Subject: 60 mm servo motor for vehicle drives

We sell motors and drives online to builders of small guided vehicles. We need a flanged AC servo motor to go with our 48 V three-phase drive, 20,000 a year. It will turn wheels, small gearboxes and belts. The vehicles have their own brakes.

It must give 600 W: 1.91 N m at 3000 rpm continuously, 5.73 N m for starting, and 4000 rpm lightly loaded. The drive supplies 15 A continuously and 46.5 A at peak. It also supplies 5 V, an RS-485 pair and a 3.6 V backup cell. We need absolute position at 17 bits per turn, with turns still counted while the vehicle is switched off.

Customers' brackets fix the front: a 60 mm square flange, four M5 screws on a 70 mm circle, a pilot of 50 h7 by 3 mm, and a 14 h6 shaft standing out 30 mm, with a 5 mm key and an M5 thread in its end. Run-out may be 0.05 mm at the shaft and 0.04 mm at pilot and face. Behind the face there is 100 mm. The connections may rise to 50 mm from the axis on one side, leads apart. Mass is at most 2 kg with 500 mm leads.

The shaft carries 245 N radially at mid-length and 74 N axially either way. Bearings should last 20,000 hours at 3000 rpm under the radial load. Expect dust, hosing to IP65 and air up to 40 °C, with the motor on an aluminium plate of at least 250 x 250 x 6 mm.

Our returns are mostly noisy bearings and loose leads. Motors travel singly by parcel, and people lift them by the leads; that must do no harm. Customers must be able to change the shaft seal without opening the motor.

We expect a motor maker with casting, stamping, winding, moulding, machining, grinding and electronics assembly, and suppliers of extrusions, forgings, sintered parts, springs, magnets and cable.

# The design

**Getting 1.91 N m into 100 mm**

600 W at 3000 rpm is 600 / 314 = 1.91 N m, so the shaft can be the rotor and needs no gearing. The flange limits the body to 60 mm square. A 57 mm bore leaves 1.5 mm of wall at the flats, and the stator fills that bore.

A distributed winding would run quietly, but its end turns need some 15 mm at each end. Coils wound on single teeth need 8.2 mm in front and, with the ring that joins them, 8.7 mm behind. The difference, 13 mm, would take my 90.1 mm body to 103 mm, past the 100 allowed. I choose twelve teeth and ten poles, with a 47.6 mm stack and a 39 mm bore.

Each phase has four coils of ten turns in series. With 0.99 T assumed in the gap, the flux linkage is 0.933 x 40 x (2/π) x 0.99 x 0.01225 x 0.0476 = 0.0137 Wb, and the torque is 1.5 x 5 x 0.0137 x √2 = 0.145 N m per ampere. With cold magnets the rating takes about 13 A of the 15 A. The peak takes about 40 A, or 43 A with hot magnets, before saturation, which has the rest of the 46.5 A.

That linkage gives 8.8 V between leads per 1000 rpm. A 48 V drive can make 48 / √2 = 33.9 V. At 3000 rpm 7.5 V remain for resistance and inductance; at 4000 rpm nothing remains, so the drive must weaken the field there.

The wire is 1.3 mm thick. With a one-piece stator, a winding needle would have to carry it through slot mouths of about 2 mm, and it will not fit. So the 0.35 mm M270-35A sheets are stamped as a chain of teeth on thin hinges at the rim. The pack is opened for winding, rolled shut and closed by one laser seam. Interlocks made in the die hold the sheets together. Moulded PA6-GF30 insulators and aramid liners keep copper from iron. An FR4 ring with heavy copper arcs joins the 24 coil ends in star.

The rotor carries two rows of ten N48SH magnets, 3 mm thick. Twelve teeth and ten poles cog 60 times a turn, every 6 degrees, so I stagger the rows by 3 degrees and the first harmonic cancels. A 0.15 mm stainless sleeve retains the magnets and leaves 0.45 mm of air. Brass rings at both ends take balancing putty.

**Where 75 W goes**

A phase has 4.9 m of wire, or 0.064 ohm cold, and hot magnets bring the current to about 14.3 A. The copper then loses 3 x 0.064 x 14.3² = 39 W, and about 57 W once it is hot too. With iron, seal and bearings I estimate 75 W. The customer's plate passes about 1 W per kelvin, which puts the case at 40 + 75 = 115 °C. Metal that hot burns at a touch, and the plate is hardly cooler, so the motor carries a hot-surface sign on top, in front of the power lead, and the vehicle's builder must screen both from hands with a guard that lets the air through. Whether it can be sold on that condition is for the buyer to answer. I allow 20 K more in the winding: 135 °C, against 155 °C for class F. Common FR4 is rated for 130 °C, so the connection ring needs a better grade. Alumina-filled epoxy in the slots and round the front coil ends carries the heat outward, and the stator is glued into its bore.

This decides the housing. An extruded body with a separate flange would put a joint across the main heat path. At 20,000 a year a die casting in A380 has body, flange, terminal pad and screw bosses in one. Side slides form its outside, so the body stays straight along the axis; inside, the room for the coil ends has 1 degree of draft. Faces and bores that are machined get stock. Long corner reliefs let a key reach the M5 screws. Rear shield, encoder cap, terminal cover and encoder outlet are A380 too; zinc would creep at this temperature under the seals.

**Bearings that stay quiet**

The 14 mm shaft passes through a 6002 in front, centred 11.7 mm behind the face; a 6000 sits 62.7 mm further back. The 245 N acts 15 mm before the face, so the front bearing carries 245 x 89.4 / 62.7 = 349 N. With a rating of 5.6 kN it lasts (5600 / 349)³ = 4100 million turns, or about 23,000 hours at 3000 rpm. In the 14.5 mm relief under its rear edge the shaft bends at 104 x 59.5 / 299 = 21 MPa; C45 endures three times that at a notch.

One bearing must fix the shaft lengthwise. If the front one did, the encoder's gap would depend on the length of shaft and housing. I locate the rear one, between a lip and a circlip, and let the front one slide against a 56 N wave spring. Pushed rearward, the rear bearing takes 74 + 56 = 130 N; pulled forward, 74 - 56 = 18 N.

Hot aluminium grows away from a steel ring: 11e-6 x 95 K x 32 mm = 0.03 mm at the front seat. Both bearings therefore sit in C45 steel liners.

Pressing on the rear bearing takes about 1 kN at the nominal 0.006 mm grip (35 MPa x π x 10 x 5.8 mm x 0.15). Through the front bearing's balls that could mark the races, which is a noisy bearing before the parcel leaves. So the shield with its bearing is pressed onto the rotor outside the housing, by the inner ring, with the shaft's tip on an anvil. Rotor and shield then slide in together, and no bearing is pressed again.

The C45 shaft is turned, milled and ground, with a hardened track for the seal. The cone that leads the seal onto this track begins at the mounting face; 3.4 mm further out, it would hold off every hub bored to 14 mm. The key sees 5730 / 7 = 819 N at peak, or 819 / (2 x 21.5) = 19 MPa in the hub.

**Position at 115 °C, and two leads that get pulled**

An optical disc gives the resolution easily, but it dislikes condensation, and its light source ages fast in this heat. I use a magnet on the shaft's end, glued into a brass holder that also clamps the bearing's inner ring, with a sensor about 1 mm away. Latches on the board count turns from the backup cell. A PBT-GF30 seat separates the board from the shield, and a steel disc in the cap screens it. The components are rated for 125 °C or more.

The power lead has four 1.5 mm² cores. Its phases run unbroken through a window in the housing to the connection ring; the earth goes to its own boss with slack, so that it is the last to come taut. The lead leaves through a 9.9 mm notch in the cover. A 10 mm crimp ring overlaps its edges by only 0.05 mm a side, and the grommet's rubber could squeeze through and let the motor fall. The ring therefore pulls on a stamped stainless plate behind the grommet, 12.4 mm wide, which overlaps the metal by 1.25 mm a side. The plate is only 10.4 mm high, as the housing lies 5.5 mm beneath the lead's middle. The encoder lead has a 7.4 mm ring under a roof with a 6.2 mm hole, and a locking plug that passes through a slot in the shield.

O-rings seal housing joint and cap. FKM mouldings seal the terminal cover and the encoder outlet. The 15 x 28 x 4 mm shaft seal is pressed in from the front against a shoulder, so it also comes out that way.

**Order of work**

Liner and wound stator go into the housing and are potted. The power lead is passed in, the ring soldered from the open rear, and the terminal cover closed. The rotor is built, balanced and joined to the shield, and both go in together. Magnet holder and encoder follow from behind, the encoder lead from above and the cap from behind; the hot-surface sign is stuck on, and seal and key come last, at the front. The encoder is reached by taking off the cap; a new power lead means drawing out shield and rotor together, which I accept.

**Check against the brief**

- Volume, 20,000 a year: casting, stamping and moulding suit it; cycle times for winding and assembly must still be worked out.
- Continuous 600 W: not shown yet. The 14.3 A, of 15 A, rest on the assumed 0.99 T, which a field calculation must confirm; temperatures to be tested, behind a guard too, as one that takes an eighth of the cooling adds 11 K. A smaller plate lowers the rating.
- Peak 5.73 N m: to be tested. I expect voltage to limit it before 3000 rpm; from what speed must be worked out, and the buyer asked if that will do.
- 4000 rpm: only with field weakening, if the buyer's drive can do it; to be asked and tested.
- Flange, pilot, shaft, key and thread: met, with 5.5 mm holes on 70 mm, 50 h7 x 3, 14 h6, 5 mm and M5; the shaft keeps its 14 mm diameter for the full 30 mm, up to the face.
- Run-out: to be tested. Radial offsets of 0.03 mm behind, in spigot and bearing seat, and 0.01 mm in front, over 62.7 mm, tilt a 60 mm face by 0.038 mm of the 0.04 allowed; the pilot runs out by 2 x (0.01 + 0.04 x 13.2 / 62.7) = 0.037 mm. That leaves too little for the seats' own errors, so the spigot needs a closer fit.
- Length: met, 90.1 of 100 mm. Height from the axis: met, 44 of 50 mm.
- Mass: met, about 1.5 of 2 kg with full leads.
- Shaft loads and bearing life: met by calculation for fatigue, 23,000 of 20,000 hours at the front bearing; how long the grease lasts in this heat must be worked out from its data, then tested.
- 17 bits and turn counting: provided for, but sensor and counter aren't in the model yet; accuracy to be tested.
- IP65: to be tested.
- Travel by parcel: to be tested, with drops onto the shaft's end, once the packing is designed.
- Lifting by the leads: to be tested. The power lead's plate catches on the metal beside the notch even if the rubber squeezes out, but it moves about 2 mm first. The phases, drawn less than 1 mm longer than a straight line, would come taut before that and need 2 mm more. The test must show that the crimp rings hold on their jackets.
- Seal change from outside: met, once the key is drawn.

The weak spots are the encoder's room, only 10 K under its parts' limit of 125 °C in open air and, at 115 + 11 = 126 °C, 1 K over it behind a guard that takes an eighth of the cooling, and the winding, which has no sensor of its own; the drive must trip on the encoder's temperature and on overload. Before release, the encoder's parts and the leads' jackets need a higher rating.

design.py (build123d, millimetres) builds the pieces and their assembly, and ends with product, the parts list, where each made piece names the folder of its shop programs. Its other words: bodies: what moves as one, the first standing still; joins: how the copies of a body hold; joints: a tree, each at 0 in the pose drawn; flexible: thin and springy; cables: drawn only; order: each copy with the way it comes from, and how far; show: about six seconds of the product at work; stands: false if it is held, hung or bolted down; mounted: what a wall, door or bench holds; in_place: wound, tied or threaded where it sits; yearly: how many are made in a year; spec: the ratings, loads, sizes and flows of such a product; drives: what moves each axis; tools: tool points with their payload; tolerances: datums, sizes and fits that matter, by piece. Part 1 of 2:

FILE: design.py
"""Low-voltage servo motor: 60 mm flange, 48 V, 600 W, ten poles, 17-bit multi-turn magnetic encoder."""
import math

from build123d import *


# Sizes along the axis are measured rearward from the mounting face.
# Frame
FRAME = 60
FLANGE_T, FLANGE_R, FLANGE_CHAMFER = 6.6, 5, 0.5
MOUNT_PCD, MOUNT_D = 70, 5.5  # 60 mm servo flange, for M5 screws
PILOT_D, PILOT_H = 50, 3  # h7
RELIEF_ROOT, RELIEF_EDGE, RELIEF_R, SHOULDER_R = 20, 19.5, 5.5, 2  # the four long corner reliefs
UNDER_FLANGE_L, UNDER_FLANGE_DEPTH = 1.4, 0.4  # a groove in each relief frees the seat of the mounting screw
POCKET_R0, POCKET_R1, POCKET_RIB = 19, 22.5, 5  # arc pockets in the pilot
POCKET_DEPTH = 5.5
DIMPLE_PCD, DIMPLE_D, DIMPLE_DEPTH = 35.5, 1.8, 2.5  # small holes in the pilot
RECESS_D, RECESS_DEPTH = 29.5, 4
HOUSING_L, SHIELD_L, CAP_T, BODY_L = 72, 12, 2, 90.1
CAP_Z = HOUSING_L + SHIELD_L
DRAFT_OUT, DRAFT_IN = 1.5, 3  # of the die castings
CAST_R = 0.6  # in the corners that stay as cast
LEAD_IN = 0.3

# Inside of the housing
FRONT_WALL, HUB_D, HUB_END = 7, 38, 16
WELL_D, WELL_DRAFT, WELL_R = 54.5, 1, 1.5  # room for the front coil ends
WELL_MOUTH_D, WELL_MOUTH_L = 55.4, 1.5  # bored with the stator's seat, clear of the insulators' rims
SEAL_D, SEAL_W, SEAL_Z, SEAL_CASE_D = 28, 4, RECESS_DEPTH - PILOT_H, 17.5
SEAL_GRIP, SEAL_LEAD = 0.08, 1  # it is pressed in, and changed, from the front
SEAL_STOP_D, SEAL_STOP_T = 24, 0.8  # the shoulder that it is pressed against
WAVE_OD, WAVE_ID, WAVE_T, WAVE_H, WAVE_SQUEEZE = 31.6, 26.4, 0.4, 1.4, 0.3
WAVE_Z = SEAL_Z + SEAL_W + SEAL_STOP_T
FRONT_BEARING, FRONT_RING_D = (15, 32, 9), 20.4  # 6002
FRONT_BEARING_Z = WAVE_Z + WAVE_H
FRONT_LINER_D, LINER_GRIP = 35, 0.05  # steel seats keep their fit on the bearings when the castings are hot
LINER_PILOT_L, LINER_PILOT_PLAY = 4, 0.05  # the front liner's nose is free in the solid wall, and only the thin hub grips it
FLOAT_PLAY = 0.03  # pressed in, the liner keeps 0.012 to 0.02 of this, and the front bearing slides in it
JOINT_RING, GLAND_D, GLAND_ANGLE = (57, 1), 59.1, 30  # the O-ring comes on the spigot, and is wedged in a cone
TIE_AT, TIE_SCREW_L, TIE_TAP = (-16.8, 26.7), 16, 8  # four M3 screws hold the shield
DOWEL_AT, DOWEL_D, DOWEL_L, DOWEL_IN, DOWEL_PLAY = (16.5, 26.7), 2, 6, 3.6, 0.1

# Stator
SHEET_T, SHEETS = 0.35, 136  # the dies stack each pack to its height, within half a sheet; the count is nominal
STACK_L, STACK_Z = SHEET_T * SHEETS, 18
STACK_MIDDLE, STACK_END = STACK_Z + STACK_L / 2, STACK_Z + STACK_L
LOCK_L, LOCK_W, LOCK_H, LOCK_GRIP = 2.2, 0.8, 0.2, 0.01  # interlocks: pegs with sheared flanks, which grip in the pits of the next sheet
STATOR_D, STATOR_BORE, GLUE_GAP = 57, 39, 0.06
TEETH, TOOTH_W, LOCK_R = 12, 4.1, 23
PITCH = 360 / TEETH
SHOE_W, SHOE_Y, SHOE_SLOPE, YOKE_Y, YOKE_SLOPE = 8, 20.75, 30, 26.55, 20  # where shoe and yoke leave the tooth's flank
SLOT_R, TIP_R = 0.8, 0.2
HINGE_R, HINGE_RELIEF, SEAM_L, SEAM = 27.75, (1.4, 0.7), 3, 0.01  # a sheared seam runs from each slot to a relief, which leaves a hinge at the rim
RIM_NOTCH, CLOCK_Z = (2.1, 0.7), 57  # each tooth is held by its notch for winding; a dowel in one clocks the stator
PEG_R, PEG_HOLE, PEG_L = 26.5, 1, 1.2
PAPER_T, PAPER_OVER = 0.13, 0.4  # slot liners
INSULATOR_BORE, INSULATOR_T = STATOR_BORE + 0.3, 0.8  # clear of the potting mandrel
SADDLE_W, SADDLE_H, EAR_T, EAR_H = 2.6, 1.3, 0.8, 2.2
POST_W, POST_T, POST_H = 3.6, 0.8, 6.6  # they carry the connection board
POST_SETBACK = 0.2  # from the insulator's rim, clear of the cast wall of the well
WIRE_D, ENAMEL, LAYER_PITCH, WIRE_BEND, WIRE_H = 1.3, 0.04, 1.2, 1.7, 2  # WIRE_H: the lowest end turn over the stack
WIRE_PITCH = WIRE_D + 2 * ENAMEL
# The wire's places (layer, row) from the start pin to the end pin: each layer lies in the valleys of the one below
PLACES = [(1, -0.5), (0, 0), (0, 1), (0, 2), (0, 3), (1, 2.5), (1, 1.5), (1, 0.5), (2, 2), (2, 1), (1, -0.5)]
CROSSINGS = [1, 0, 0, 0, 1, 2, 2, 3, 4, 4]  # ten turns; each steps to its next place at the front, so many wires high
RING_OD, RING_ID, BOARD_T, PIN_HOLE, PIN_OUT = 53.6, 39, 1.6, 1.55, 0.5  # connection board
PHASE_PADS, PHASE_HOLE = [(-3, 24.85), (0, 25), (3, 24.85)], 1.7  # U, V, W
RING_Z = STACK_END + POST_H

# Rotor
SHAFT_D, SHAFT_OUT, TIP_CHAMFER = 14, 30, 0.5  # h6
TIP_THREAD, TIP_TAP, TIP_DRILL, TIP_SINK = 5, 12, 15, 6.4  # M5
KEY_W, KEY_L, KEYWAY_DEPTH, KEY_HOLE_AT, KEY_GRIP = 5, 24, 3, 9, 0.02  # DIN 6885 form C
JOURNAL_Z, JOURNAL_LEAD = 1, 1  # the seal's track begins here, behind a 27 degree lead-in that starts at the mounting face
BEARING_GRIP = 0.006  # k5
CORE_SEAT_D, CORE_GRIP, COLLAR_D, COLLAR_L, SHOULDER_D = 18, 0.05, 20, 1.5, 13
UNDERCUT_W, UNDERCUT_DEPTH = 1.3, 0.25  # grinding reliefs
CORE_KEY_W, CORE_KEY_DEPTH, CORE_KEY_PLAY = 3, 1, 0.05  # a groove along the seat takes a tab of every sheet and ring
POLES, STAGGER, CORE_D, RIB_W, RIB_H, RIB_R = 10, 3, 31.7, 0.7, 0.5, 0.2
MAGNET_W, MAGNET_T, MAGNET_EDGE, MAGNET_L = 8.9, 3, 2.7, 23.6
SLEEVE_D, SLEEVE_T, SLEEVE_SHORT = 38.1, 0.15, 0.4
BALANCE_D, BALANCE_T, PUTTY_PCD, PUTTY_D = 37, 1, 25, 3
REAR_BEARING, REAR_RING_D, REAR_BEARING_Z = (10, 26, 8), 15.1, 70.4  # 6000
HOLDER_Z = REAR_BEARING_Z + REAR_BEARING[2]
SHAFT_END = HOLDER_Z - 0.4  # short of the bearing's face, so that the holder clamps it
HOLDER_AF, HOLDER_H, HOLDER_PILOT, HOLDER_PILOT_L, STUD_L, STUD_NECK = 13, 3.2, 6, 2, 9, (3.9, 1.5)
TAIL_TAP, TAIL_DRILL = 10.5, 13
SENSE_MAGNET, SENSE_PLAY = (6, 2.5), 0.05

# Rear shield, measured from the housing joint
SPIGOT_L, SPIGOT_ID, SPIGOT_PLAY = 3.6, 54.6, 0.01  # the middle of h6, in the H7 bore: it centres the rear bearing
SPIGOT_GAP_W, SPIGOT_GAP_L = 10, 1.5  # cut back to this length over the phase wires
WEB_Z, WEB_T, ROOM_D = 3.6, 1.8, 49
REAR_HUB_D, REAR_HUB_Z, REAR_HUB_END = 38, -SPIGOT_L, 8.6
REAR_LINER_D, REAR_LINER_END, REAR_FLANGE, LIP_D = 32, 8.4, (34, 1), 21
REAR_PLAY = 0.02  # pressed in, the liner keeps 0.005 to 0.01 of this: an H6 seat
CLIP_T, CLIP_GROOVE, CLIP_SLOT, CLIP_B, CLIP_LUG, CLIP_HOLE, CLIP_GAP = 1.2, 27.2, 1.3, 2.8, 4.7, 2, 5.3  # DIN 472
NOTCH_Z, NOTCH_R = 9.2, 3.3  # the tie screws' heads lie in notches
CAP_RING, CAP_GLAND_D, CAP_GLAND_DEPTH = (49.5, 1.5), 53, 1.15
CAP_SCREW_AT, CAP_SCREW_L, CAP_TAP = (15.3, 25.8), 6, 5
CROWN_D, CROWN_TOP_D, CROWN_WALL, CROWN_T, CAP_LIP_L, CAP_PLAY = 49, 40, 1.5, 1.2, 2, 0.2
SCREEN_D, SCREEN_T = 38, 0.4

# Encoder
ENCODER_PCD, ENCODER_BOSS_D, ENCODER_SCREW_L, ENCODER_TAP, ENCODER_DRILL = 36, 6, 8, 4.5, 5.2
SEAT_D, SEAT_BORE, SEAT_T, SEAT_H, SEAT_PILOT_L, SEAT_PLAY = 30, 17.6, 1.5, 3.2, 1.5, 0.1
SEAT_PEGS, SEAT_PEG_D = [(-13, 0), (13, 0)], 1.5
SEAT_RESTS = [(-4, 12.5), (4, 12.5)]  # behind the socket
ENCODER_D, ENCODER_FLAT, ENCODER_T = 43, 16, 1
SEAT_Z = HOUSING_L + REAR_HUB_END
ENCODER_Z = SEAT_Z + SEAT_H
SOCKET, SOCKET_Y, CONTACTS, CONTACT_PITCH = (10, 4.6, 3.4), 11, 6, 1  # mouth at SOCKET_Y
PLUG = (8, 2, 2.8)  # what stands out of the socket

# Terminal cover and leads; heights are from the axis
COVER_W, COVER_L, COVER_Z, COVER_TOP = 30, 30, 56.3, 44
COVER_NOSE_W, COVER_NOSE_L, COVER_ROOF_W, COVER_EAVE, COVER_SEAT = 13, 3, 16, 40, 39.5
COVER_WALL = 2
COVER_SCREWS, COVER_SCREW_L, COVER_SCREW_SHIFT, HEAD_SLOT_W = (22, 15), 10, 0.7, 6.6
COVER_BOSS_R = 4.2
PAD_TOP, PAD_INSET = 30.5, 0.8
STOP_D, STOP_TOP, STOP_PLAY, STOP_TAP = 5.6, 34, 0.4, 5.3  # four bosses locate and stop the cover, and keep its screws' holes blind
GASKET_T, GASKET_SQUEEZE, GASKET_W = 1.5, 0.3, 1.5
COVER_FOOT = PAD_TOP + GASKET_T - GASKET_SQUEEZE
WINDOW, WINDOW_R, WINDOW_Z = (11, 9), 2.5, 64.5  # the phases' way into the housing
POWER_D, POWER_H, POWER_BEND, POWER_RISE_Z, POWER_TOP = 8, 36, 6, 29, 48
POWER_END = 48.6  # of the jacket
GROMMET_W, GROMMET_L, GROMMET_GRIP, GROMMET_COLLAR = 10.2, 3.4, 0.3, (11.6, 1.5)
FERRULE_D, FERRULE_L = 10, 2  # it passes a pull on the lead to the plate
PLATE_W, PLATE_H, PLATE_T = 12.4, 10.4, 1  # wider than the cover's notch, and low enough to clear the housing
SIGN_R, SIGN_T, SIGN_Z = 10, 0.2, 14  # hot-surface sign, on top in front of the power lead
CORE_WIRE_D, CORE_AT = 2, 1.1  # the lead's four cores
EARTH_AT, EARTH_TURN, EARTH_SCREW_L = (9.6, COVER_Z + COVER_SCREW_SHIFT), 138, 6  # on a fifth boss
EARTH_LOOP_R, LOCK_WASHER = 6, (5.6, 3.6, 1)  # the earth core's slack, and DIN 7980
LUG_D, LUG_T, LUG_BARREL = 5.6, 0.7, (3.2, 4, 8)  # barrel: across, from, to
OUTLET_Z, OUTLET_W, OUTLET_L, OUTLET_EAR, OUTLET_HUB_W, OUTLET_TOP = 78.3, 24, 11.4, 36, 13, 39.5
OUTLET_SEAT, OUTLET_SEAT_W, OUTLET_SCREWS, OUTLET_SCREW_L, OUTLET_TAP = 29.4, 25, 19, 10, 4.4
SIGNAL_D, SIGNAL_TOP = 6, 50
SIGNAL_SLOT, SIGNAL_SLOT_SHIFT, SIGNAL_DEPTH = (10.5, 5), 0.4, 7  # the plug passes through it
BUSH_D, BUSH_H, BUSH_GRIP, BUSH_ROOM = 8, 5.8, 0.4, (7.9, 8.7)  # squeezed round the jacket, it grows along its room
BUSH_FOOT, BUSH_FOOT_T, BUSH_SQUEEZE, BUSH_FOOT_ROOM = (13.2, 8.8), 1.5, 0.3, (14, 9.4)  # its foot seals on the shield
SIGNAL_END = OUTLET_SEAT + BUSH_FOOT_T - BUSH_SQUEEZE / 2
BUSH_TAIL_L, BUSH_TAIL_BORE, BUSH_TAIL_PLAY = 5.8, 2.4, 0.1  # its tail lines the slot
SIGNAL_FERRULE_D = 7.4  # under the outlet's roof, it takes a pull on the lead

# Screws, all set with thread locker: tap drills, clearance holes and heads (across, high)
TAP_DRILL = {2: 1.6, 2.5: 2.05, 3: 2.5, 5: 4.2}
CLEAR = {2: 2.3, 2.5: 2.9, 3: 3.4}
PAN_HEAD = {2: (4, 1.6), 2.5: (5, 2.1), 3: (5.6, 2.4)}
SOCKET_HEAD, BUTTON_HEAD = (5.5, 3), (5.7, 1.65)
TAP_RUN_OUT = 1  # drilled beyond a small blind thread
LOW = (Align.CENTER, Align.CENTER, Align.MIN)


def tan(degrees):
    return math.tan(math.radians(degrees))


def turned(point, degrees):
    """A point of the plane, turned about the origin."""
    c, s = math.cos(math.radians(degrees)), math.sin(math.radians(degrees))
    return (point[0] * c - point[1] * s, point[0] * s + point[1] * c)


def around(point, count):
    return [turned(point, 360 * k / count) for k in range(count)]


TIES, CAP_SCREWS = around(TIE_AT, 4), around(CAP_SCREW_AT, 4)
MOUNTS, DIMPLES = around(turned((MOUNT_PCD / 2, 0), 45), 4), around(turned((DIMPLE_PCD / 2, 0), 45), 4)
ENCODER_SCREWS = around((0, -ENCODER_PCD / 2), 3)
COVER_HOLES = [(i * COVER_SCREWS[0] / 2, COVER_SCREW_SHIFT + j * COVER_SCREWS[1] / 2) for i in (-1, 1) for j in (-1, 1)]
OUTLET_HOLES = [(i * OUTLET_SCREWS / 2, 0) for i in (-1, 1)]
EARTH_HOLE = (EARTH_AT[0], EARTH_AT[1] - COVER_Z)
GLAND_DEPTH = (GLAND_D - STATOR_D) / 2 / tan(GLAND_ANGLE)
WIRE_X = TOOTH_W / 2 + PAPER_T + WIRE_PITCH / 2  # the wire in the corner of flank and shoe
WIRE_Y = SHOE_Y + (PAPER_T + WIRE_PITCH / 2) * tan(SHOE_SLOPE)
POST_Y = WIRE_Y + 3.5 * WIRE_PITCH
CLOCK_R = STATOR_D / 2 - RIM_NOTCH[1] + 0.1  # of the dowel's inner end
ROTOR_LOCKS = [720 * k / POLES - 90 for k in range(POLES // 2)]  # the last sheet's pegs enter the balance ring's holes
TOOTH_ANGLES = [PITCH * (k + 0.5) for k in range(TEETH)]  # a slot lies at the top


def top_plane(height, z):
    """A level plane over the axis: x as the world's, y rearward from z, z up."""
    return Plane(origin=(0, height, z), x_dir=(-1, 0, 0), z_dir=(0, 1, 0))


def wire_at(side, place):
    """Where a place (layer, row) lies beside the tooth on +y."""
    return (side * (WIRE_X + place[0] * LAYER_PITCH), WIRE_Y + place[1] * WIRE_PITCH)


COIL_PINS = [wire_at(1, PLACES[0]), wire_at(-1, PLACES[-1])]
CLOCK_PLACE = Rot(0, 0, -PITCH / 2) * top_plane(CLOCK_R, CLOCK_Z).location


def half_section(points):
    """The closed outline (radius, z) of a round piece."""
    with BuildSketch(Plane.XZ) as section:
        with BuildLine():
            Polyline(*points, close=True)
        make_face()
    return section.sketch


def edges_at(piece, z):
    """The edges that lie in the plane at that z."""
    return piece.edges().filter_by(lambda edge: all(abs((edge @ t).Z - z) < 0.01 for t in (0, 0.3, 1)))


def blind_hole(d, depth, drill=None, deeper=0):
    """A hole down from z = 0 that ends in its drill's point; a thread has its tap drill beyond it."""
    r, end = (drill or d) / 2, depth + deeper
    step = [(d / 2, -depth), (r, -depth)] if drill else []
    with BuildPart() as hole:
        revolve(half_section([(0, 0), (d / 2, 0), *step, (r, -end), (0, -end - r / tan(59))]), Axis.Z)
    return hole.part


def tapped_hole(d, depth):
    return blind_hole(d, depth, TAP_DRILL[d], TAP_RUN_OUT)


def body_outline(inset=0.0, deeper=0.0):
    """The square body with its four relieved corners."""
    half, edge, root = FRAME / 2 - inset, RELIEF_EDGE - inset - deeper, RELIEF_ROOT - inset - deeper
    with BuildSketch() as outline:
        Polygon(*[turned(p, a) for a in range(0, 360, 90) for p in [(half, edge), (root, root), (edge, half)]], align=None)
        corners = outline.vertices().sort_by_distance((0, 0, 0))
        fillet(corners[:4], RELIEF_R + inset + deeper)
        fillet(corners[4:], SHOULDER_R - inset)
    return outline.sketch


def cover_outline(inset=0.0):
    """Plan of the terminal cover, with its bevelled nose."""
    x, y = COVER_W / 2, COVER_L / 2
    with BuildSketch() as outline:
        Polygon((-COVER_NOSE_W / 2, -y), (COVER_NOSE_W / 2, -y), (x, COVER_NOSE_L - y), (x, y), (-x, y), (-x, COVER_NOSE_L - y), align=None)
        if inset:
            offset(amount=-inset, kind=Kind.INTERSECTION)
        fillet(outline.vertices(), 0.8)
    return outline.sketch


def pilot_pockets():
    """The four arc pockets, which core out the front wall."""
    with BuildPart() as pockets:
        with BuildSketch(Plane.XY.offset(-PILOT_H - 1)) as arcs:
            Circle(POCKET_R1 + tan(DRAFT_IN))
            Circle(POCKET_R0 - tan(DRAFT_IN), mode=Mode.SUBTRACT)
            for angle in (45, -45):
                Rectangle(FRAME, POCKET_RIB, rotation=angle, mode=Mode.SUBTRACT)
            fillet(arcs.vertices(), 1)
        extrude(amount=POCKET_DEPTH + 1, taper=DRAFT_IN)
        fillet(pockets.edges().group_by(Axis.Z)[-1], CAST_R)
    return pockets.part


def housing_block(stock=0.0):
    """The outside of the housing; the casting has stock on face, pilot and rear end."""
    with BuildPart() as block:
        with BuildSketch():
            RectangleRounded(FRAME, FRAME, FLANGE_R)
        extrude(amount=FLANGE_T)
        chamfer(block.faces().sort_by(Axis.Z)[0].edges(), FLANGE_CHAMFER)
        if stock:
            extrude(block.faces().sort_by(Axis.Z)[0], amount=stock, taper=45)
        extrude(Plane.XY.offset(FLANGE_T) * body_outline(deeper=UNDER_FLANGE_DEPTH), amount=UNDER_FLANGE_L)
        extrude(Plane.XY.offset(FLANGE_T + UNDER_FLANGE_L) * body_outline(), amount=HOUSING_L + stock - FLANGE_T - UNDER_FLANGE_L)
        extrude(top_plane(FRAME / 2, COVER_Z) * cover_outline(PAD_INSET), amount=PAD_TOP - FRAME / 2)
        with Locations(top_plane(PAD_TOP, COVER_Z)), Locations(*COVER_HOLES, EARTH_HOLE):
            Cone(STOP_D / 2, STOP_D / 2 - (STOP_TOP - PAD_TOP) * tan(DRAFT_OUT), STOP_TOP - PAD_TOP, align=LOW)
        with Locations((0, 0, -PILOT_H - stock)):
            Cylinder(PILOT_D / 2 + stock, PILOT_H + stock, align=LOW)
        add(pilot_pockets(), mode=Mode.SUBTRACT)
    return block.part


def housing_well():
    """The cast outline (radius, z) from the bearing hub round the room for the front coil ends."""
    return [(HUB_D / 2, HUB_END), (HUB_D / 2 + (HUB_END - FRONT_WALL) * tan(DRAFT_OUT), FRONT_WALL),
            (WELL_D / 2 - (STACK_Z - FRONT_WALL) * tan(WELL_DRAFT), FRONT_WALL), (WELL_D / 2, STACK_Z)]


def bored_well():
    """The well's outline once its mouth is bored."""
    z = STACK_Z - WELL_MOUTH_L
    return [*housing_well()[:-1], (WELL_D / 2 - WELL_MOUTH_L * tan(WELL_DRAFT), z), (WELL_MOUTH_D / 2, z), (WELL_MOUTH_D / 2, STACK_Z)]


def seal_seat():
    """(radius, z) from the pilot's face through the recess and the seal's bore to its shoulder."""
    stop_z = SEAL_Z + SEAL_W
    return [(RECESS_D / 2, -PILOT_H), (RECESS_D / 2, SEAL_Z - SEAL_LEAD), (SEAL_D / 2, SEAL_Z), (SEAL_D / 2, stop_z), (SEAL_STOP_D / 2, stop_z)]


def make_housing():
    seat, bore = FRONT_LINER_D / 2, STATOR_D / 2
    with BuildPart() as housing:
        add(housing_block())
        chamfer(housing.faces().sort_by(Axis.Z)[0].outer_wire().edges(), LEAD_IN)
        inside = half_section([
            (0, -PILOT_H), *seal_seat(), (SEAL_STOP_D / 2, WAVE_Z), (seat, WAVE_Z), (seat, HUB_END - LEAD_IN), (seat + LEAD_IN, HUB_END), *bored_well(),
            (bore, STACK_Z), (bore, HOUSING_L - GLAND_DEPTH), (GLAND_D / 2, HOUSING_L), (0, HOUSING_L)])
        revolve(inside, Axis.Z, mode=Mode.SUBTRACT)
        fillet(edges_at(housing, FRONT_WALL), WELL_R)
        with Locations(*MOUNTS):
            Cylinder(MOUNT_D / 2, FLANGE_T, align=LOW, mode=Mode.SUBTRACT)
            Cone(MOUNT_D / 2 + LEAD_IN, MOUNT_D / 2, LEAD_IN, align=LOW, mode=Mode.SUBTRACT)
        with Locations(*[Pos(x, y, -PILOT_H) * Rot(180, 0, 0) for x, y in DIMPLES]):
            add(blind_hole(DIMPLE_D, DIMPLE_DEPTH), mode=Mode.SUBTRACT)
        with Locations(*[(x, y, HOUSING_L) for x, y in TIES]):
            add(tapped_hole(3, TIE_TAP), mode=Mode.SUBTRACT)
        with Locations((*DOWEL_AT, HOUSING_L)):
            add(blind_hole(DOWEL_D, DOWEL_IN + TAP_RUN_OUT), mode=Mode.SUBTRACT)
        with Locations(top_plane(STOP_TOP, COVER_Z)), Locations(*COVER_HOLES):
            add(blind_hole(3, STOP_TAP, TAP_DRILL[3], 0.8), mode=Mode.SUBTRACT)
        with BuildSketch(top_plane(STOP_TOP, COVER_Z)):
            with Locations((0, WINDOW_Z - COVER_Z)):
                RectangleRounded(*WINDOW, WINDOW_R)
            with Locations(EARTH_HOLE):
                Circle(3 / 2)
        extrude(amount=-9, mode=Mode.SUBTRACT)
        with Locations(CLOCK_PLACE):
            Cylinder(DOWEL_D / 2, DOWEL_L, align=LOW, mode=Mode.SUBTRACT)
    return housing.part


def make_front_liner():
    inside, outside, length = (FRONT_BEARING[1] + FLOAT_PLAY) / 2, (FRONT_LINER_D + LINER_GRIP) / 2, HUB_END - WAVE_Z
    nose = (FRONT_LINER_D - LINER_PILOT_PLAY) / 2
    with BuildPart() as liner:
        revolve(half_section([(inside, 0), (nose - LEAD_IN, 0), (nose, LEAD_IN), (nose, LINER_PILOT_L - LEAD_IN), (outside, LINER_PILOT_L), (outside, length),
                              (inside + LEAD_IN, length), (inside, length - LEAD_IN)]), Axis.Z)
    return liner.part


def screw_notches(z, height):
    """Room for the tie screws' heads, open to the side and to the corner relief."""
    with BuildPart() as notches:
        with BuildSketch(Plane.XY.offset(z)):
            with Locations(*[Rot(0, 0, a) * Pos(TIE_AT[0] - NOTCH_R, TIE_AT[1] + NOTCH_R) for a in range(0, 360, 90)]):
                RectangleRounded(4 * NOTCH_R, 4 * NOTCH_R, NOTCH_R)
        extrude(amount=height, taper=-DRAFT_IN)
    return notches.part


def shield_block(stock=0.0):
    """The shield's cast form; stock lies on its two faces, the spigot and the hub's ends."""
    web_end, length, spigot = WEB_Z + WEB_T, SHIELD_L + stock, (STATOR_D - SPIGOT_PLAY) / 2
    with BuildPart() as block:
        loft([Plane.XY.offset(z) * body_outline(z * tan(DRAFT_OUT)) for z in (-stock, length)])
        add(screw_notches(NOTCH_Z, SHIELD_L), mode=Mode.SUBTRACT)
        revolve(half_section([(0, -SPIGOT_L - stock), (spigot + 0.7 * stock, -SPIGOT_L - stock), (spigot + stock, -stock), (0, -stock)]), Axis.Z)
        front = half_section([(0, -SPIGOT_L - 1), (SPIGOT_ID / 2 + (SPIGOT_L + 1) * tan(DRAFT_IN), -SPIGOT_L - 1), (SPIGOT_ID / 2 - WEB_Z * tan(DRAFT_IN), WEB_Z), (0, WEB_Z)])
        revolve(front, Axis.Z, mode=Mode.SUBTRACT)
        with Locations((0, spigot, -SPIGOT_GAP_L)):
            Box(SPIGOT_GAP_W, 6, SPIGOT_L, align=(Align.CENTER, Align.CENTER, Align.MAX), mode=Mode.SUBTRACT)
        room = half_section([(0, web_end), (ROOM_D / 2 - 1, web_end), (ROOM_D / 2 - 1 + (length - web_end) * tan(DRAFT_IN), length), (0, length)])
        revolve(room, Axis.Z, mode=Mode.SUBTRACT)
        with BuildSketch(Plane.XY.offset(WEB_Z)):
            Circle(REAR_HUB_D / 2)
        extrude(amount=REAR_HUB_Z - stock - WEB_Z, taper=DRAFT_IN)
        with BuildSketch(Plane.XY.offset(web_end)) as hub:
            Circle(REAR_HUB_D / 2)
            with Locations(*ENCODER_SCREWS):
                Circle(ENCODER_BOSS_D / 2)
            fillet([v for v in hub.vertices() if abs(math.hypot(v.X, v.Y) - REAR_HUB_D / 2) < 0.01 and abs(v.Y) > 0.01], 1.5)
        extrude(amount=REAR_HUB_END + stock - web_end, taper=DRAFT_IN)
        for z in (WEB_Z, web_end):
            fillet(edges_at(block, z), CAST_R)
    return block.part


def make_rear_shield():
    seat, gland_z, pilot_z = REAR_LINER_D / 2, SHIELD_L - CAP_GLAND_DEPTH, SHIELD_L - CAP_LIP_L - 0.5
    with BuildPart() as shield:
        add(shield_block())
        tip = (STATOR_D - SPIGOT_PLAY) / 2
        revolve(half_section([(tip - LEAD_IN, -SPIGOT_L), (tip + 1, -SPIGOT_L), (tip + 1, LEAD_IN + 1 - SPIGOT_L)]), Axis.Z, mode=Mode.SUBTRACT)
        bore = half_section([(0, REAR_HUB_Z), (seat + LEAD_IN, REAR_HUB_Z), (seat, REAR_HUB_Z + LEAD_IN), (seat, REAR_HUB_END), (0, REAR_HUB_END)])
        revolve(bore, Axis.Z, mode=Mode.SUBTRACT)
        mouth = half_section([(0, pilot_z), (ROOM_D / 2, pilot_z), (ROOM_D / 2, gland_z - LEAD_IN), (ROOM_D / 2 + LEAD_IN, gland_z), (CAP_GLAND_D / 2, gland_z), (CAP_GLAND_D / 2, SHIELD_L), (0, SHIELD_L)])
        revolve(mouth, Axis.Z, mode=Mode.SUBTRACT)
        with Locations(*TIES):
            Cylinder(CLEAR[3] / 2, SHIELD_L, align=LOW, mode=Mode.SUBTRACT)
        with Locations(Pos(*DOWEL_AT) * Rot(180, 0, 0)):
            add(blind_hole(DOWEL_D + DOWEL_PLAY, DOWEL_L - DOWEL_IN + 0.5), mode=Mode.SUBTRACT)
        with Locations(*[(x, y, SHIELD_L) for x, y in CAP_SCREWS]):
            add(tapped_hole(3, CAP_TAP), mode=Mode.SUBTRACT)
        with Locations(*[(x, y, REAR_HUB_END) for x, y in ENCODER_SCREWS]):
            add(blind_hole(2, ENCODER_TAP, TAP_DRILL[2], ENCODER_DRILL - ENCODER_TAP), mode=Mode.SUBTRACT)
        with Locations(top_plane(OUTLET_SEAT, OUTLET_Z - HOUSING_L)):
            Box(OUTLET_SEAT_W, 2 * SHIELD_L, 1, align=LOW, mode=Mode.SUBTRACT)
            with Locations(*OUTLET_HOLES):
                add(tapped_hole(2.5, OUTLET_TAP), mode=Mode.SUBTRACT)
        with BuildSketch(top_plane(OUTLET_SEAT, OUTLET_Z + SIGNAL_SLOT_SHIFT - HOUSING_L)):
            SlotOverall(*SIGNAL_SLOT)
        extrude(amount=-SIGNAL_DEPTH, mode=Mode.SUBTRACT)
    return shield.part


def rear_liner_outside():
    """(radius, z) from the rear end to the flange."""
    r = (REAR_LINER_D + LINER_GRIP) / 2
    return [(r - LEAD_IN, REAR_LINER_END), (r, REAR_LINER_END - LEAD_IN), (r, REAR_HUB_Z), (REAR_FLANGE[0] / 2, REAR_HUB_Z), (REAR_FLANGE[0] / 2, REAR_HUB_Z - REAR_FLANGE[1])]


def make_rear_liner():
    """It holds the bearing between its lip and the circlip, and centres the encoder's seat."""
    seat, front, face_z, lip_z = (REAR_BEARING[1] + REAR_PLAY) / 2, REAR_HUB_Z - REAR_FLANGE[1], REAR_BEARING_Z - HOUSING_L, HOLDER_Z - HOUSING_L
    with BuildPart() as liner:
        revolve(half_section([
            *rear_liner_outside(), (seat + LEAD_IN, front), (seat, front + LEAD_IN), (seat, face_z - CLIP_SLOT), (CLIP_GROOVE / 2, face_z - CLIP_SLOT), (CLIP_GROOVE / 2, face_z),
            (seat, face_z), (seat, lip_z), (LIP_D / 2, lip_z), (LIP_D / 2, REAR_LINER_END - LEAD_IN), (LIP_D / 2 + LEAD_IN, REAR_LINER_END)]), Axis.Z)
    return liner.part


def cap_block():
    """The cap's outside: flange, locating lip and crown."""
    top, lip = BODY_L - CAP_Z, (ROOM_D - CAP_PLAY) / 2
    with BuildPart() as cap:
        loft([Plane.XY.offset(z) * body_outline((SHIELD_L + z) * tan(DRAFT_OUT)) for z in (0, CAP_T)])
        add(screw_notches(NOTCH_Z - SHIELD_L, SHIELD_L), mode=Mode.SUBTRACT)
        crown = half_section([(0, -CAP_LIP_L), (lip - LEAD_IN, -CAP_LIP_L), (lip - 0.05, LEAD_IN - CAP_LIP_L), (lip, 0), (CROWN_D / 2, CAP_T), (CROWN_TOP_D / 2, top), (0, top)])
        revolve(crown, Axis.Z)
        fillet(cap.faces().sort_by(Axis.Z)[-1].edges(), 1.5)
    return cap.part


def make_encoder_cap():
    top, lip = BODY_L - CAP_Z, (ROOM_D - CAP_PLAY) / 2
    with BuildPart() as cap:
        add(cap_block())
        hollow = half_section([(0, -CAP_LIP_L), (lip - CROWN_WALL + 0.2, -CAP_LIP_L), (lip - CROWN_WALL, CAP_T - 0.6), (CROWN_TOP_D / 2 - 0.8, top - CROWN_T), (0, top - CROWN_T)])
        revolve(hollow, Axis.Z, mode=Mode.SUBTRACT)
        with Locations(*CAP_SCREWS):
            Cone(CLEAR[3] / 2 + CAP_T * tan(DRAFT_IN), CLEAR[3] / 2, CAP_T, align=LOW, mode=Mode.SUBTRACT)
    return cap.part


def cover_roof(lower=0.0):
    """The cover's section, flat on top and sloped at the shoulders, drawn out along it."""
    top, eave, x = COVER_TOP - COVER_FOOT - lower, COVER_EAVE - COVER_FOOT - lower, COVER_W / 2
    with BuildPart() as roof:
        with BuildSketch(Plane.XZ):
            Polygon((-x, 0), (x, 0), (x, eave), (COVER_ROOF_W / 2, top), (-COVER_ROOF_W / 2, top), (-x, eave), align=None)
        extrude(amount=COVER_L, both=True)
    return roof.part


def arch(width, foot):
    """The outline of the power lead's grommet, from the height foot up over the lead."""
    centre, splay = POWER_H - COVER_FOOT, (POWER_H - COVER_FOOT - foot) * tan(DRAFT_IN)
    side = turned((width / 2, 0), DRAFT_IN)
    with BuildSketch() as outline:
        with BuildLine():
            Polyline((-side[0], centre + side[1]), (-width / 2 - splay, foot), (width / 2 + splay, foot), (side[0], centre + side[1]))
            ThreePointArc((side[0], centre + side[1]), (0, centre + width / 2), (-side[0], centre + side[1]))
        make_face()
    return outline.sketch


def cover_room():
    """The hollow of the terminal cover, between its four screw bosses."""
    with BuildPart() as room:
        with BuildSketch():
            add(cover_outline(COVER_WALL))
        extrude(amount=COVER_TOP - COVER_FOOT, taper=DRAFT_IN)
        add(cover_roof(COVER_WALL), mode=Mode.INTERSECT)
        with BuildSketch():
            with Locations(*[(x + math.copysign(COVER_BOSS_R, x), y + math.copysign(COVER_BOSS_R, y)) for x, y in COVER_HOLES]):
                RectangleRounded(4 * COVER_BOSS_R, 4 * COVER_BOSS_R, COVER_BOSS_R)
        extrude(amount=COVER_TOP - COVER_FOOT, taper=-DRAFT_IN, mode=Mode.SUBTRACT)
        fillet(room.edges().filter_by(lambda edge: edge.center().Z > 0.1), 0.4)
    return room.part


def cover_block():
    """The cover's outside, with the recesses for the screws' heads."""
    height = COVER_TOP - COVER_FOOT
    with BuildPart() as block:
        extrude(cover_outline(), amount=height, taper=DRAFT_OUT)
        add(cover_roof(), mode=Mode.INTERSECT)
        with BuildSketch(Plane.XY.offset(COVER_SEAT - COVER_FOOT)):
            with Locations(*[(math.copysign(COVER_W / 2, x), y) for x, y in COVER_HOLES]):
                SlotCenterToCenter(COVER_W - COVER_SCREWS[0], HEAD_SLOT_W)
        extrude(amount=height, taper=-DRAFT_OUT, mode=Mode.SUBTRACT)
    return block.part


def make_terminal_cover():
    seat, stop, socket = COVER_SEAT - COVER_FOOT, STOP_TOP - COVER_FOOT, (STOP_D + STOP_PLAY) / 2
    with BuildPart() as cover:
        add(cover_block())
        add(cover_room(), mode=Mode.SUBTRACT)
        extrude(Plane.XZ.offset(COVER_L / 2 - 2 * COVER_WALL) * arch(GROMMET_W - GROMMET_GRIP, 0), amount=3 * COVER_WALL, mode=Mode.SUBTRACT)
        with Locations(*COVER_HOLES):
            Cone(CLEAR[3] / 2 + seat * tan(2) - 0.1, CLEAR[3] / 2 - 0.1, seat, align=LOW, mode=Mode.SUBTRACT)
            Cone(socket, socket - stop * tan(DRAFT_IN), stop, align=LOW, mode=Mode.SUBTRACT)
    return cover.part


def make_cover_gasket():
    """Flat frame and cable grommet in one; the frame runs inside the four screws. Its origin is the cover's."""
    foot, front = PAD_TOP - COVER_FOOT, COVER_L / 2 - PAD_INSET
    with BuildPart() as gasket:
        with BuildSketch(Plane.XY.offset(foot)):
            add(cover_outline(PAD_INSET))
            add(cover_outline(PAD_INSET + GASKET_W), mode=Mode.SUBTRACT)
            with Locations(*COVER_HOLES):
                Circle(COVER_BOSS_R)
            add(cover_outline(PAD_INSET), mode=Mode.INTERSECT)
            with Locations(*[(math.copysign(COVER_W / 2, x), y) for x, y in COVER_HOLES]):
                SlotCenterToCenter(COVER_W - COVER_SCREWS[0], STOP_D + 0.1, mode=Mode.SUBTRACT)
        extrude(amount=GASKET_T)
        extrude(Plane.XZ.offset(front) * arch(GROMMET_W, foot), amount=-GROMMET_L)
        extrude(Plane.XZ.offset(front - GROMMET_L) * arch(GROMMET_COLLAR[0], foot), amount=GROMMET_COLLAR[1])
        with Locations(Plane.XZ.offset(front)), Locations((0, POWER_H - COVER_FOOT)):
            Cylinder((POWER_D - GROMMET_GRIP) / 2, 2 * GROMMET_L, mode=Mode.SUBTRACT)
    return gasket.part


def outlet_block():
    """The outlet's outside: a hub between two ears."""
    ear, height = OUTLET_EAR - OUTLET_SEAT, OUTLET_TOP - OUTLET_SEAT
    with BuildPart() as outlet:
        with BuildSketch():
            RectangleRounded(OUTLET_W, OUTLET_L, 1.5)
        extrude(amount=ear, taper=DRAFT_OUT)
        with BuildSketch(Plane.XY.offset(ear)):
            RectangleRounded(OUTLET_HUB_W, OUTLET_L - 2 * ear * tan(DRAFT_OUT), 0.8)
        extrude(amount=height - ear, taper=DRAFT_OUT)
    return outlet.part


def make_encoder_outlet():
    ear, height, foot = OUTLET_EAR - OUTLET_SEAT, OUTLET_TOP - OUTLET_SEAT, BUSH_FOOT_T - BUSH_SQUEEZE
    room, depth = BUSH_ROOM[0] / 2, BUSH_ROOM[1]
    with BuildPart() as outlet:
        add(outlet_block())
        with BuildSketch():
            SlotOverall(*BUSH_FOOT_ROOM)
        extrude(amount=foot, taper=DRAFT_IN, mode=Mode.SUBTRACT)
        bore = half_section([(0, foot), (room + 0.08, foot), (room - 0.12, depth), (SIGNAL_D / 2 + 0.2, depth), (SIGNAL_D / 2 + 0.1, height), (0, height)])
        revolve(bore, Axis.Z, mode=Mode.SUBTRACT)
        with Locations(*OUTLET_HOLES):
            Cone(CLEAR[2.5] / 2 + ear * tan(2) - 0.1, CLEAR[2.5] / 2 - 0.1, ear, align=LOW, mode=Mode.SUBTRACT)
    return outlet.part


def ring(outside, inside, height):
    with BuildPart() as piece:
        Cylinder(outside / 2, height, align=LOW)
        Cylinder(inside / 2, height, align=LOW, mode=Mode.SUBTRACT)
    return piece.part


def make_outlet_bush():
    with BuildPart() as bush:
        with BuildSketch(), Locations((0, SIGNAL_SLOT_SHIFT)):
            SlotOverall(*[size - BUSH_TAIL_PLAY for size in SIGNAL_SLOT])
        extrude(amount=-BUSH_TAIL_L)
        chamfer(bush.faces().sort_by(Axis.Z)[0].edges(), LEAD_IN)
        with BuildSketch():
            SlotOverall(*BUSH_FOOT)
        extrude(amount=BUSH_FOOT_T)
        Cylinder(BUSH_D / 2, BUSH_H, align=LOW)
        with Locations((0, 0, BUSH_H)):
            CounterBoreHole(BUSH_TAIL_BORE / 2, (SIGNAL_D - BUSH_GRIP) / 2, BUSH_H - BUSH_FOOT_T, BUSH_H + BUSH_TAIL_L)
    return bush.part


def slot_corners(inset=0.0, mouth=True):
    """Corners (x, y, radius) of the slot that lies on +y, between the teeth at half a pitch to each side."""
    flank, root, top = TOOTH_W / 2 + inset, SHOE_Y + inset * tan(45 - SHOE_SLOPE / 2), YOKE_Y - inset / tan(45 - YOKE_SLOPE / 2)
    side = [((SHOE_W / 2, STATOR_BORE / 2 - 2), TIP_R)] * mouth + [
        ((SHOE_W / 2, root - (SHOE_W / 2 - flank) * tan(SHOE_SLOPE)), TIP_R * mouth), ((flank, root), SLOT_R - inset), ((flank, top), SLOT_R - inset)]
    left = [(*turned(point, PITCH / 2), radius) for point, radius in side]
    crest = left[-1][1] + left[-1][0] * tan(YOKE_SLOPE - PITCH / 2)
    return [*[(-x, y, radius) for x, y, radius in left], (0, crest, 0), *reversed(left)]


def slot_outline(inset=0.0, mouth=True):
    corners = slot_corners(inset, mouth)
    with BuildSketch() as slot:
        Polygon(*[corner[:2] for corner in corners], align=None)
        for x, y, radius in corners:
            if radius:
                fillet(slot.vertices().sort_by_distance((x, y, 0))[0], radius)
    return slot.sketch


def interlock(sheet, radius, angles):
    """The sheet with a ramped peg above and a pit below at each angle."""
    with BuildPart() as locked:
        add(sheet)
        for z, width, mode in ((0, LOCK_W, Mode.SUBTRACT), (SHEET_T, LOCK_W + LOCK_GRIP, Mode.ADD)):
            with BuildSketch(*[Plane.XZ.rotated((0, 0, angle)) for angle in angles]), Locations((radius, z)):
                Trapezoid(LOCK_L, LOCK_H, 45, align=(Align.CENTER, Align.MIN))
            extrude(amount=width / 2, both=True, mode=mode)
    return locked.part


def make_stator_lamination():
    """A chain of twelve teeth on eleven hinges. It is punched round, opened out straight for winding, rolled shut and welded."""
    with BuildPart() as lamination:
        with BuildSketch():
            Circle((STATOR_D - GLUE_GAP) / 2)
            Circle(STATOR_BORE / 2, mode=Mode.SUBTRACT)
            with PolarLocations(0, TEETH):
                add(slot_outline(), mode=Mode.SUBTRACT)
            with PolarLocations(HINGE_R, TEETH):
                SlotOverall(*HINGE_RELIEF, rotation=90, mode=Mode.SUBTRACT)
            with PolarLocations(HINGE_R, TEETH):
                Rectangle(SEAM_L, SEAM, align=(Align.MAX, Align.CENTER), mode=Mode.SUBTRACT)
            with Locations((0, -HINGE_R)):  # the lowest seam has no hinge, but a groove for the weld
                Rectangle(HINGE_RELIEF[0], SEAM_L, align=(Align.CENTER, Align.MAX), mode=Mode.SUBTRACT)
            with PolarLocations(STATOR_D / 2, TEETH, PITCH / 2):
                Rectangle(2 * RIM_NOTCH[1], RIM_NOTCH[0], mode=Mode.SUBTRACT)
            with PolarLocations(PEG_R, TEETH, PITCH / 2):
                Circle(PEG_HOLE / 2, mode=Mode.SUBTRACT)
        extrude(amount=SHEET_T)
    return interlock(lamination.part, LOCK_R, TOOTH_ANGLES)


def make_slot_liner():
    """It lines one side of the slot on +y; its middle is at z = 0."""
    with BuildPart() as liner:
        with BuildSketch():
            add(slot_outline(mouth=False))
            add(slot_outline(PAPER_T), mode=Mode.SUBTRACT)
            with Locations((-PAPER_T, 0)):
                Rectangle(STATOR_D, STATOR_D, align=(Align.MIN, Align.CENTER), mode=Mode.SUBTRACT)
        extrude(amount=STACK_L / 2 + PAPER_OVER, both=True)
    return liner.part


def make_tooth_insulator():
    """It covers one end of the tooth on +y: an ear and a post keep the coil on its saddle."""
    inner, from_y = INSULATOR_BORE / 2, (Align.CENTER, Align.MIN, Align.MIN)
    with BuildPart() as insulator:
        with Locations((0, inner)):
            Box(TOOTH_W, POST_Y + POST_T + POST_SETBACK - inner, INSULATOR_T, align=from_y)
            Box(TOOTH_W, EAR_T, EAR_H, align=from_y)
            Box(SADDLE_W, PEG_R - inner, SADDLE_H, align=from_y)
        with BuildSketch(Plane.XY.offset(INSULATOR_T)), Locations((0, POST_Y)):
            Rectangle(POST_W, POST_T, align=from_y[:2])
        extrude(amount=POST_H - INSULATOR_T, taper=0.5)
        with Locations((0, PEG_R, -PEG_L)):
            Cone(PEG_HOLE / 2 - 0.07, PEG_HOLE / 2 - 0.03, PEG_L, align=LOW)
        with Locations((0, LOCK_R)):
            Box(LOCK_W + 0.2, LOCK_L + 0.2, LOCK_H + 0.1, align=LOW, mode=Mode.SUBTRACT)
    return insulator.part


def coil_corners():
    """The wire's way round the tooth on +y, as corners (x, y, z, bend radius); the stack runs from z = 0."""
    def front(side, place, level):
        return (*wire_at(side, place), -WIRE_H - level * WIRE_PITCH, WIRE_BEND + min(place[0], level) * LAYER_PITCH / 2)

    def rear(side, place):
        half_round = wire_at(1, place)[0]
        return (*wire_at(side, place), STACK_L + half_round, half_round)

    corners = []
    for out, back, level in zip(PLACES, PLACES[1:], CROSSINGS):
        corners += [front(1, out, level), front(-1, back, level), rear(-1, back), rear(1, back)]
    tip = STACK_L + POST_H + BOARD_T + PIN_OUT
    return [(*COIL_PINS[0], tip, 0), *corners[:-2], (*COIL_PINS[1], tip, 0)]


def bent_path(corners):
    """Straights and tangent bends through corners (x, y, z, bend radius)."""
    points, edges = [Vector(c[:3]) for c in corners], []
    at = points[0]
    for before, point, after, corner in zip(points, points[1:], points[2:], corners[1:]):
        come, go = (point - before).normalized(), (after - point).normalized()
        back = corner[3] * tan(come.get_angle(go) / 2)
        if (point - come * back - at).length > 0.01:
            edges.append(Edge.make_line(at, point - come * back))
        edges.append(Edge.make_tangent_arc(point - come * back, come, point + go * back))
        at = point + go * back
    return Wire([*edges, Edge.make_line(at, points[-1])])


def make_coil():
    path = bent_path(coil_corners())
    with BuildPart() as coil:
        with BuildSketch(Plane(origin=path @ 0, z_dir=path % 0)):
            Circle(WIRE_D / 2)
        sweep(path=path)
    return coil.part


def wound_tooth():
    """The room that the front end of one coil takes, with its liners and insulator."""
    side, near, height = WIRE_X + 2 * LAYER_PITCH + WIRE_PITCH / 2, WIRE_Y - WIRE_PITCH, WIRE_H + (max(CROSSINGS) + 0.5) * WIRE_PITCH
    with BuildPart() as room:
        with BuildSketch(Plane.XZ.offset(-near)):
            RectangleRounded(2 * side, 2 * height, WIRE_BEND + LAYER_PITCH)
        extrude(amount=near - POST_Y + 0.02)
        with Locations(Rot(0, 180, 0)):
            add(make_tooth_insulator())
        with BuildSketch(Plane.XY.offset(-PAPER_OVER)), Locations(Rot(0, 0, PITCH / 2)):
            add(slot_outline(mouth=False))
        extrude(amount=PAPER_OVER)
    return room.part


def slot_resin():
    """What the liners and the twenty wires leave of the slot on +y."""
    with BuildSketch() as resin:
        add(slot_outline(PAPER_T))
        Circle(STATOR_BORE / 2, mode=Mode.SUBTRACT)
        with Locations(*[turned(wire_at(side, place), side * PITCH / 2) for place in PLACES[1:] for side in (1, -1)]):
            Circle(WIRE_D / 2 + 0.01, mode=Mode.SUBTRACT)
    return resin.sketch


def make_potting():
    """It leads the coils' heat to the housing. It is poured flange down, round a mandrel that fills the bore and seals on the hub,
    until the slots are full. Between the end turns it is left undrawn"""
    with BuildPart() as potting:
        revolve(half_section([(STATOR_BORE / 2, STACK_Z), (STATOR_BORE / 2, HUB_END), *bored_well()]), Axis.Z)
        fillet(edges_at(potting, FRONT_WALL), WELL_R)
        with Locations(*[Pos(0, 0, STACK_Z) * Rot(0, 0, a) for a in TOOTH_ANGLES]):
            add(wound_tooth(), mode=Mode.SUBTRACT)
        with BuildSketch(Plane.XY.offset(STACK_Z)), PolarLocations(0, TEETH):
            add(slot_resin())
        extrude(amount=STACK_L)
    return potting.part


def make_connection_board():
    with BuildPart() as board:
        with BuildSketch():
            Circle(RING_OD / 2)
            Circle(RING_ID / 2, mode=Mode.SUBTRACT)
            with Locations(*[turned(pin, a) for a in TOOTH_ANGLES for pin in COIL_PINS]):
                Circle(PIN_HOLE / 2, mode=Mode.SUBTRACT)
            with Locations(*PHASE_PADS):
                Circle(PHASE_HOLE / 2, mode=Mode.SUBTRACT)
        extrude(amount=BOARD_T)
    return board.part


def shaft_outline(stock=0.0, undercuts=True):
    """The shaft's outside as (radius, z) from the tip; stock is left on what is ground."""
    out, front, rear = SHAFT_D / 2 + stock, (FRONT_BEARING[0] + BEARING_GRIP) / 2 + stock, (REAR_BEARING[0] + BEARING_GRIP) / 2 + stock
    seat_z, collar_z, seat = FRONT_BEARING_Z + FRONT_BEARING[2], STACK_END + BALANCE_T, CORE_SEAT_D / 2

    def undercut(radius, z, way):
        floor = radius - stock - UNDERCUT_DEPTH
        return [(radius, z + way * UNDERCUT_W), (floor, z + way * UNDERCUT_W), (floor, z)][::-way] if undercuts else [(radius, z)]

    return [(out - TIP_CHAMFER, -SHAFT_OUT), (out, TIP_CHAMFER - SHAFT_OUT), (out, JOURNAL_Z - JOURNAL_LEAD), (front, JOURNAL_Z), *undercut(front, seat_z, -1),
            (seat - 0.2, seat_z), (seat, seat_z + 0.4), (seat, collar_z), (COLLAR_D / 2, collar_z), (COLLAR_D / 2, collar_z + COLLAR_L),
            (SHOULDER_D / 2, collar_z + COLLAR_L), (SHOULDER_D / 2, REAR_BEARING_Z), *undercut(rear, REAR_BEARING_Z, 1), (rear, SHAFT_END - TIP_CHAMFER), (rear - TIP_CHAMFER, SHAFT_END)]


def key_outline(width):
    """Square at the shaft's tip, round at the other end."""
    with BuildSketch() as outline:
        SlotOverall(2 * KEY_L, width, rotation=90)
        Rectangle(2 * width, KEY_L, align=(Align.CENTER, Align.MIN), mode=Mode.INTERSECT)
    return outline.sketch

def make_shaft():
    with BuildPart() as shaft:
        revolve(half_section([(0, -SHAFT_OUT), *shaft_outline(), (0, SHAFT_END)]), Axis.Z)
        extrude(top_plane(SHAFT_D / 2 - KEYWAY_DEPTH, -SHAFT_OUT) * key_outline(KEY_W - KEY_GRIP), amount=KEY_W, mode=Mode.SUBTRACT)
        with Locations(top_plane(CORE_SEAT_D / 2 - CORE_KEY_DEPTH, STACK_MIDDLE)):
            Box(CORE_KEY_W, STACK_L + 10, CORE_KEY_W, align=LOW, mode=Mode.SUBTRACT)
        with Locations(Pos(0, 0, -SHAFT_OUT) * Rot(180, 0, 0)):
            add(blind_hole(TIP_THREAD, TIP_TAP, TAP_DRILL[5], TIP_DRILL - TIP_TAP), mode=Mode.SUBTRACT)
            CounterSinkHole(TIP_THREAD / 2, TIP_SINK / 2, TIP_TAP, 60)
        with Locations((0, 0, SHAFT_END)):
            add(blind_hole(TIP_THREAD, TAIL_TAP, TAP_DRILL[5], TAIL_DRILL - TAIL_TAP), mode=Mode.SUBTRACT)
            CounterSinkHole(HOLDER_PILOT / 2, HOLDER_PILOT / 2 + LEAD_IN, HOLDER_PILOT_L, 90)
    return shaft.part


def make_key():
    with BuildPart() as key:
        extrude(key_outline(KEY_W), amount=KEY_W)
        chamfer([e for e in key.faces().sort_by(Axis.Z)[-1].edges()], 0.25)
        with Locations((0, KEY_HOLE_AT)):
            Cylinder(3 / 2, KEY_W, align=LOW, mode=Mode.SUBTRACT)
    return key.part


def keyed_bore():
    """The bore of the rotor's sheets and rings, with its tab on +y."""
    with BuildSketch() as bore:
        Circle((CORE_SEAT_D - CORE_GRIP) / 2)
        with Locations((0, CORE_SEAT_D / 2 + 2 * CORE_KEY_PLAY)):
            RectangleRounded(CORE_KEY_W - CORE_KEY_PLAY, 2 * CORE_KEY_DEPTH, RIB_R, mode=Mode.SUBTRACT)
    return bore.sketch


def make_rotor_lamination():
    """Its poles stand half the stagger off its tab, so that two packs back to back have all of it."""
    with BuildPart() as lamination:
        with BuildSketch():
            Circle(CORE_D / 2)
            with PolarLocations(CORE_D / 2, POLES, 90 + 180 / POLES + STAGGER / 2):
                RectangleRounded(2 * RIB_H, RIB_W, RIB_R)
            add(keyed_bore(), mode=Mode.SUBTRACT)
        extrude(amount=SHEET_T)
    return interlock(lamination.part, PUTTY_PCD / 2, ROTOR_LOCKS)


def make_magnet():
    """A crowned arc on +y, as long as the shortest pack."""
    x, r = MAGNET_W / 2, CORE_D / 2
    foot = math.sqrt(r * r - x * x)
    with BuildPart() as magnet:
        with BuildSketch():
            with BuildLine():
                ThreePointArc((-x, foot), (0, r), (x, foot))
                Line((x, foot), (x, foot + MAGNET_EDGE))
                ThreePointArc((x, foot + MAGNET_EDGE), (0, r + MAGNET_T), (-x, foot + MAGNET_EDGE))
                Line((-x, foot + MAGNET_EDGE), (-x, foot))
            make_face()
        extrude(amount=MAGNET_L)
    return magnet.part


def make_rotor_sleeve():
    return ring(SLEEVE_D, SLEEVE_D - 2 * SLEEVE_T, STACK_L - 2 * SLEEVE_SHORT)


def make_balance_ring():
    with BuildPart() as balance:
        with BuildSketch():
            Circle(BALANCE_D / 2)
            add(keyed_bore(), mode=Mode.SUBTRACT)
            with PolarLocations(PUTTY_PCD / 2, POLES, 90):
                Circle(PUTTY_D / 2, mode=Mode.SUBTRACT)
        extrude(amount=BALANCE_T)
    return balance.part


def holder_stud():
    """The holder's stud as (radius, z) from its tip: thread, neck and pilot."""
    thread, neck, pilot = TIP_THREAD / 2, STUD_NECK[0] / 2, (HOLDER_PILOT - 0.03) / 2
    neck_z = -HOLDER_PILOT_L - STUD_NECK[1]
    return [(thread - 0.6, -STUD_L), (thread, 0.6 - STUD_L), (thread, neck_z), (neck, neck_z), (neck, -HOLDER_PILOT_L),
            (pilot - LEAD_IN, -HOLDER_PILOT_L), (pilot, LEAD_IN - HOLDER_PILOT_L), (pilot, 0)]


def make_magnet_holder():
    """Tightened to 1 N m, it clamps the rear bearing's inner ring."""
    r, floor_z = (SENSE_MAGNET[0] + SENSE_PLAY) / 2, HOLDER_H - SENSE_MAGNET[1]
    with BuildPart() as holder:
        with BuildSketch():
            RegularPolygon(HOLDER_AF / 2, 6, major_radius=False)
        extrude(amount=HOLDER_H)
        revolve(half_section([(0, -STUD_L), *holder_stud(), (0, 0)]), Axis.Z)
        pocket = half_section([(0, floor_z), (r, floor_z), (r, HOLDER_H - LEAD_IN), (r + LEAD_IN, HOLDER_H), (0, HOLDER_H)])
        revolve(pocket, Axis.Z, mode=Mode.SUBTRACT)
    return holder.part


def make_encoder_seat():
    """A heat barrier that centres the board on the bearing's liner."""
    pilot = (LIP_D - SEAT_PLAY) / 2
    with BuildPart() as seat:
        with BuildSketch():
            Circle(SEAT_D / 2)
            for x, y in ENCODER_SCREWS:
                SlotCenterPoint((x / 2, y / 2), (x, y), ENCODER_BOSS_D)
        extrude(amount=SEAT_T)
        with BuildSketch(Plane.XY.offset(SEAT_T)):
            with Locations(*ENCODER_SCREWS):
                Circle(ENCODER_BOSS_D / 2 - 0.5)
            with Locations(*SEAT_PEGS, *SEAT_RESTS):
                Circle(SEAT_PEG_D)
        extrude(amount=SEAT_H - SEAT_T, taper=1)
        with Locations(*[(x, y, SEAT_H) for x, y in SEAT_PEGS]):
            Cone(SEAT_PEG_D / 2 - 0.03, SEAT_PEG_D / 2 - 0.15, ENCODER_T, align=LOW)
        revolve(half_section([(0, -SEAT_PILOT_L), (pilot - LEAD_IN, -SEAT_PILOT_L), (pilot, LEAD_IN - SEAT_PILOT_L), (pilot, 0), (0, 0)]), Axis.Z)
        with Locations((0, 0, -SEAT_PILOT_L)):
            Cone(SEAT_BORE / 2 + 0.1, SEAT_BORE / 2, SEAT_PILOT_L + SEAT_T, align=LOW, mode=Mode.SUBTRACT)
        with Locations(*ENCODER_SCREWS):
            Cone(CLEAR[2] / 2 + 0.05, CLEAR[2] / 2, SEAT_H, align=LOW, mode=Mode.SUBTRACT)
    return seat.part


def make_encoder_board():
    with BuildPart() as board:
        with BuildSketch():
            Circle(ENCODER_D / 2)
            with Locations((0, ENCODER_FLAT)):
                Rectangle(ENCODER_D, ENCODER_D, align=(Align.CENTER, Align.MIN), mode=Mode.SUBTRACT)
            with Locations(*ENCODER_SCREWS):
                Circle(CLEAR[2] / 2, mode=Mode.SUBTRACT)
            with Locations(*SEAT_PEGS):
                Circle(SEAT_PEG_D / 2, mode=Mode.SUBTRACT)
        extrude(amount=ENCODER_T)
    return board.part


def make_encoder_screen():
    with BuildPart() as screen:
        Cylinder(SCREEN_D / 2, SCREEN_T, align=LOW)
    return screen.part


def make_lead_plate():
    """It catches on the cover beside the notch; the housing beneath keeps it from turning."""
    with BuildPart() as plate:
        with BuildSketch():
            Circle(PLATE_W / 2)
            Rectangle(PLATE_W, PLATE_H, mode=Mode.INTERSECT)
            Circle(POWER_D / 2, mode=Mode.SUBTRACT)
        extrude(amount=PLATE_T)
    return plate.part


# Bought parts
def plug_nose():
    """What enters the socket: a block with a key along its top. The mouth is at y = 0."""
    with BuildSketch(Plane.XZ) as nose:
        with Locations((0, SOCKET[2] / 2)):
            Rectangle(PLUG[0] - 0.6, PLUG[2] - 0.6)
        with Locations((0, (SOCKET[2] + PLUG[2] - 0.6) / 2)):
            Rectangle(2, 0.5)
    return nose.sketch


def make_encoder_socket():
    with BuildPart() as socket:
        Box(*SOCKET, align=(Align.CENTER, Align.MAX, Align.MIN))
        extrude(plug_nose(), amount=SOCKET[1] - 1.2, mode=Mode.SUBTRACT)
    return socket.part


def make_encoder_plug():
    with BuildPart() as plug:
        with Locations((0, 0, SOCKET[2] / 2)):
            Box(*PLUG, align=(Align.CENTER, Align.MIN, Align.CENTER))
        extrude(plug_nose(), amount=SOCKET[1] - 1.3)
    return plug.part
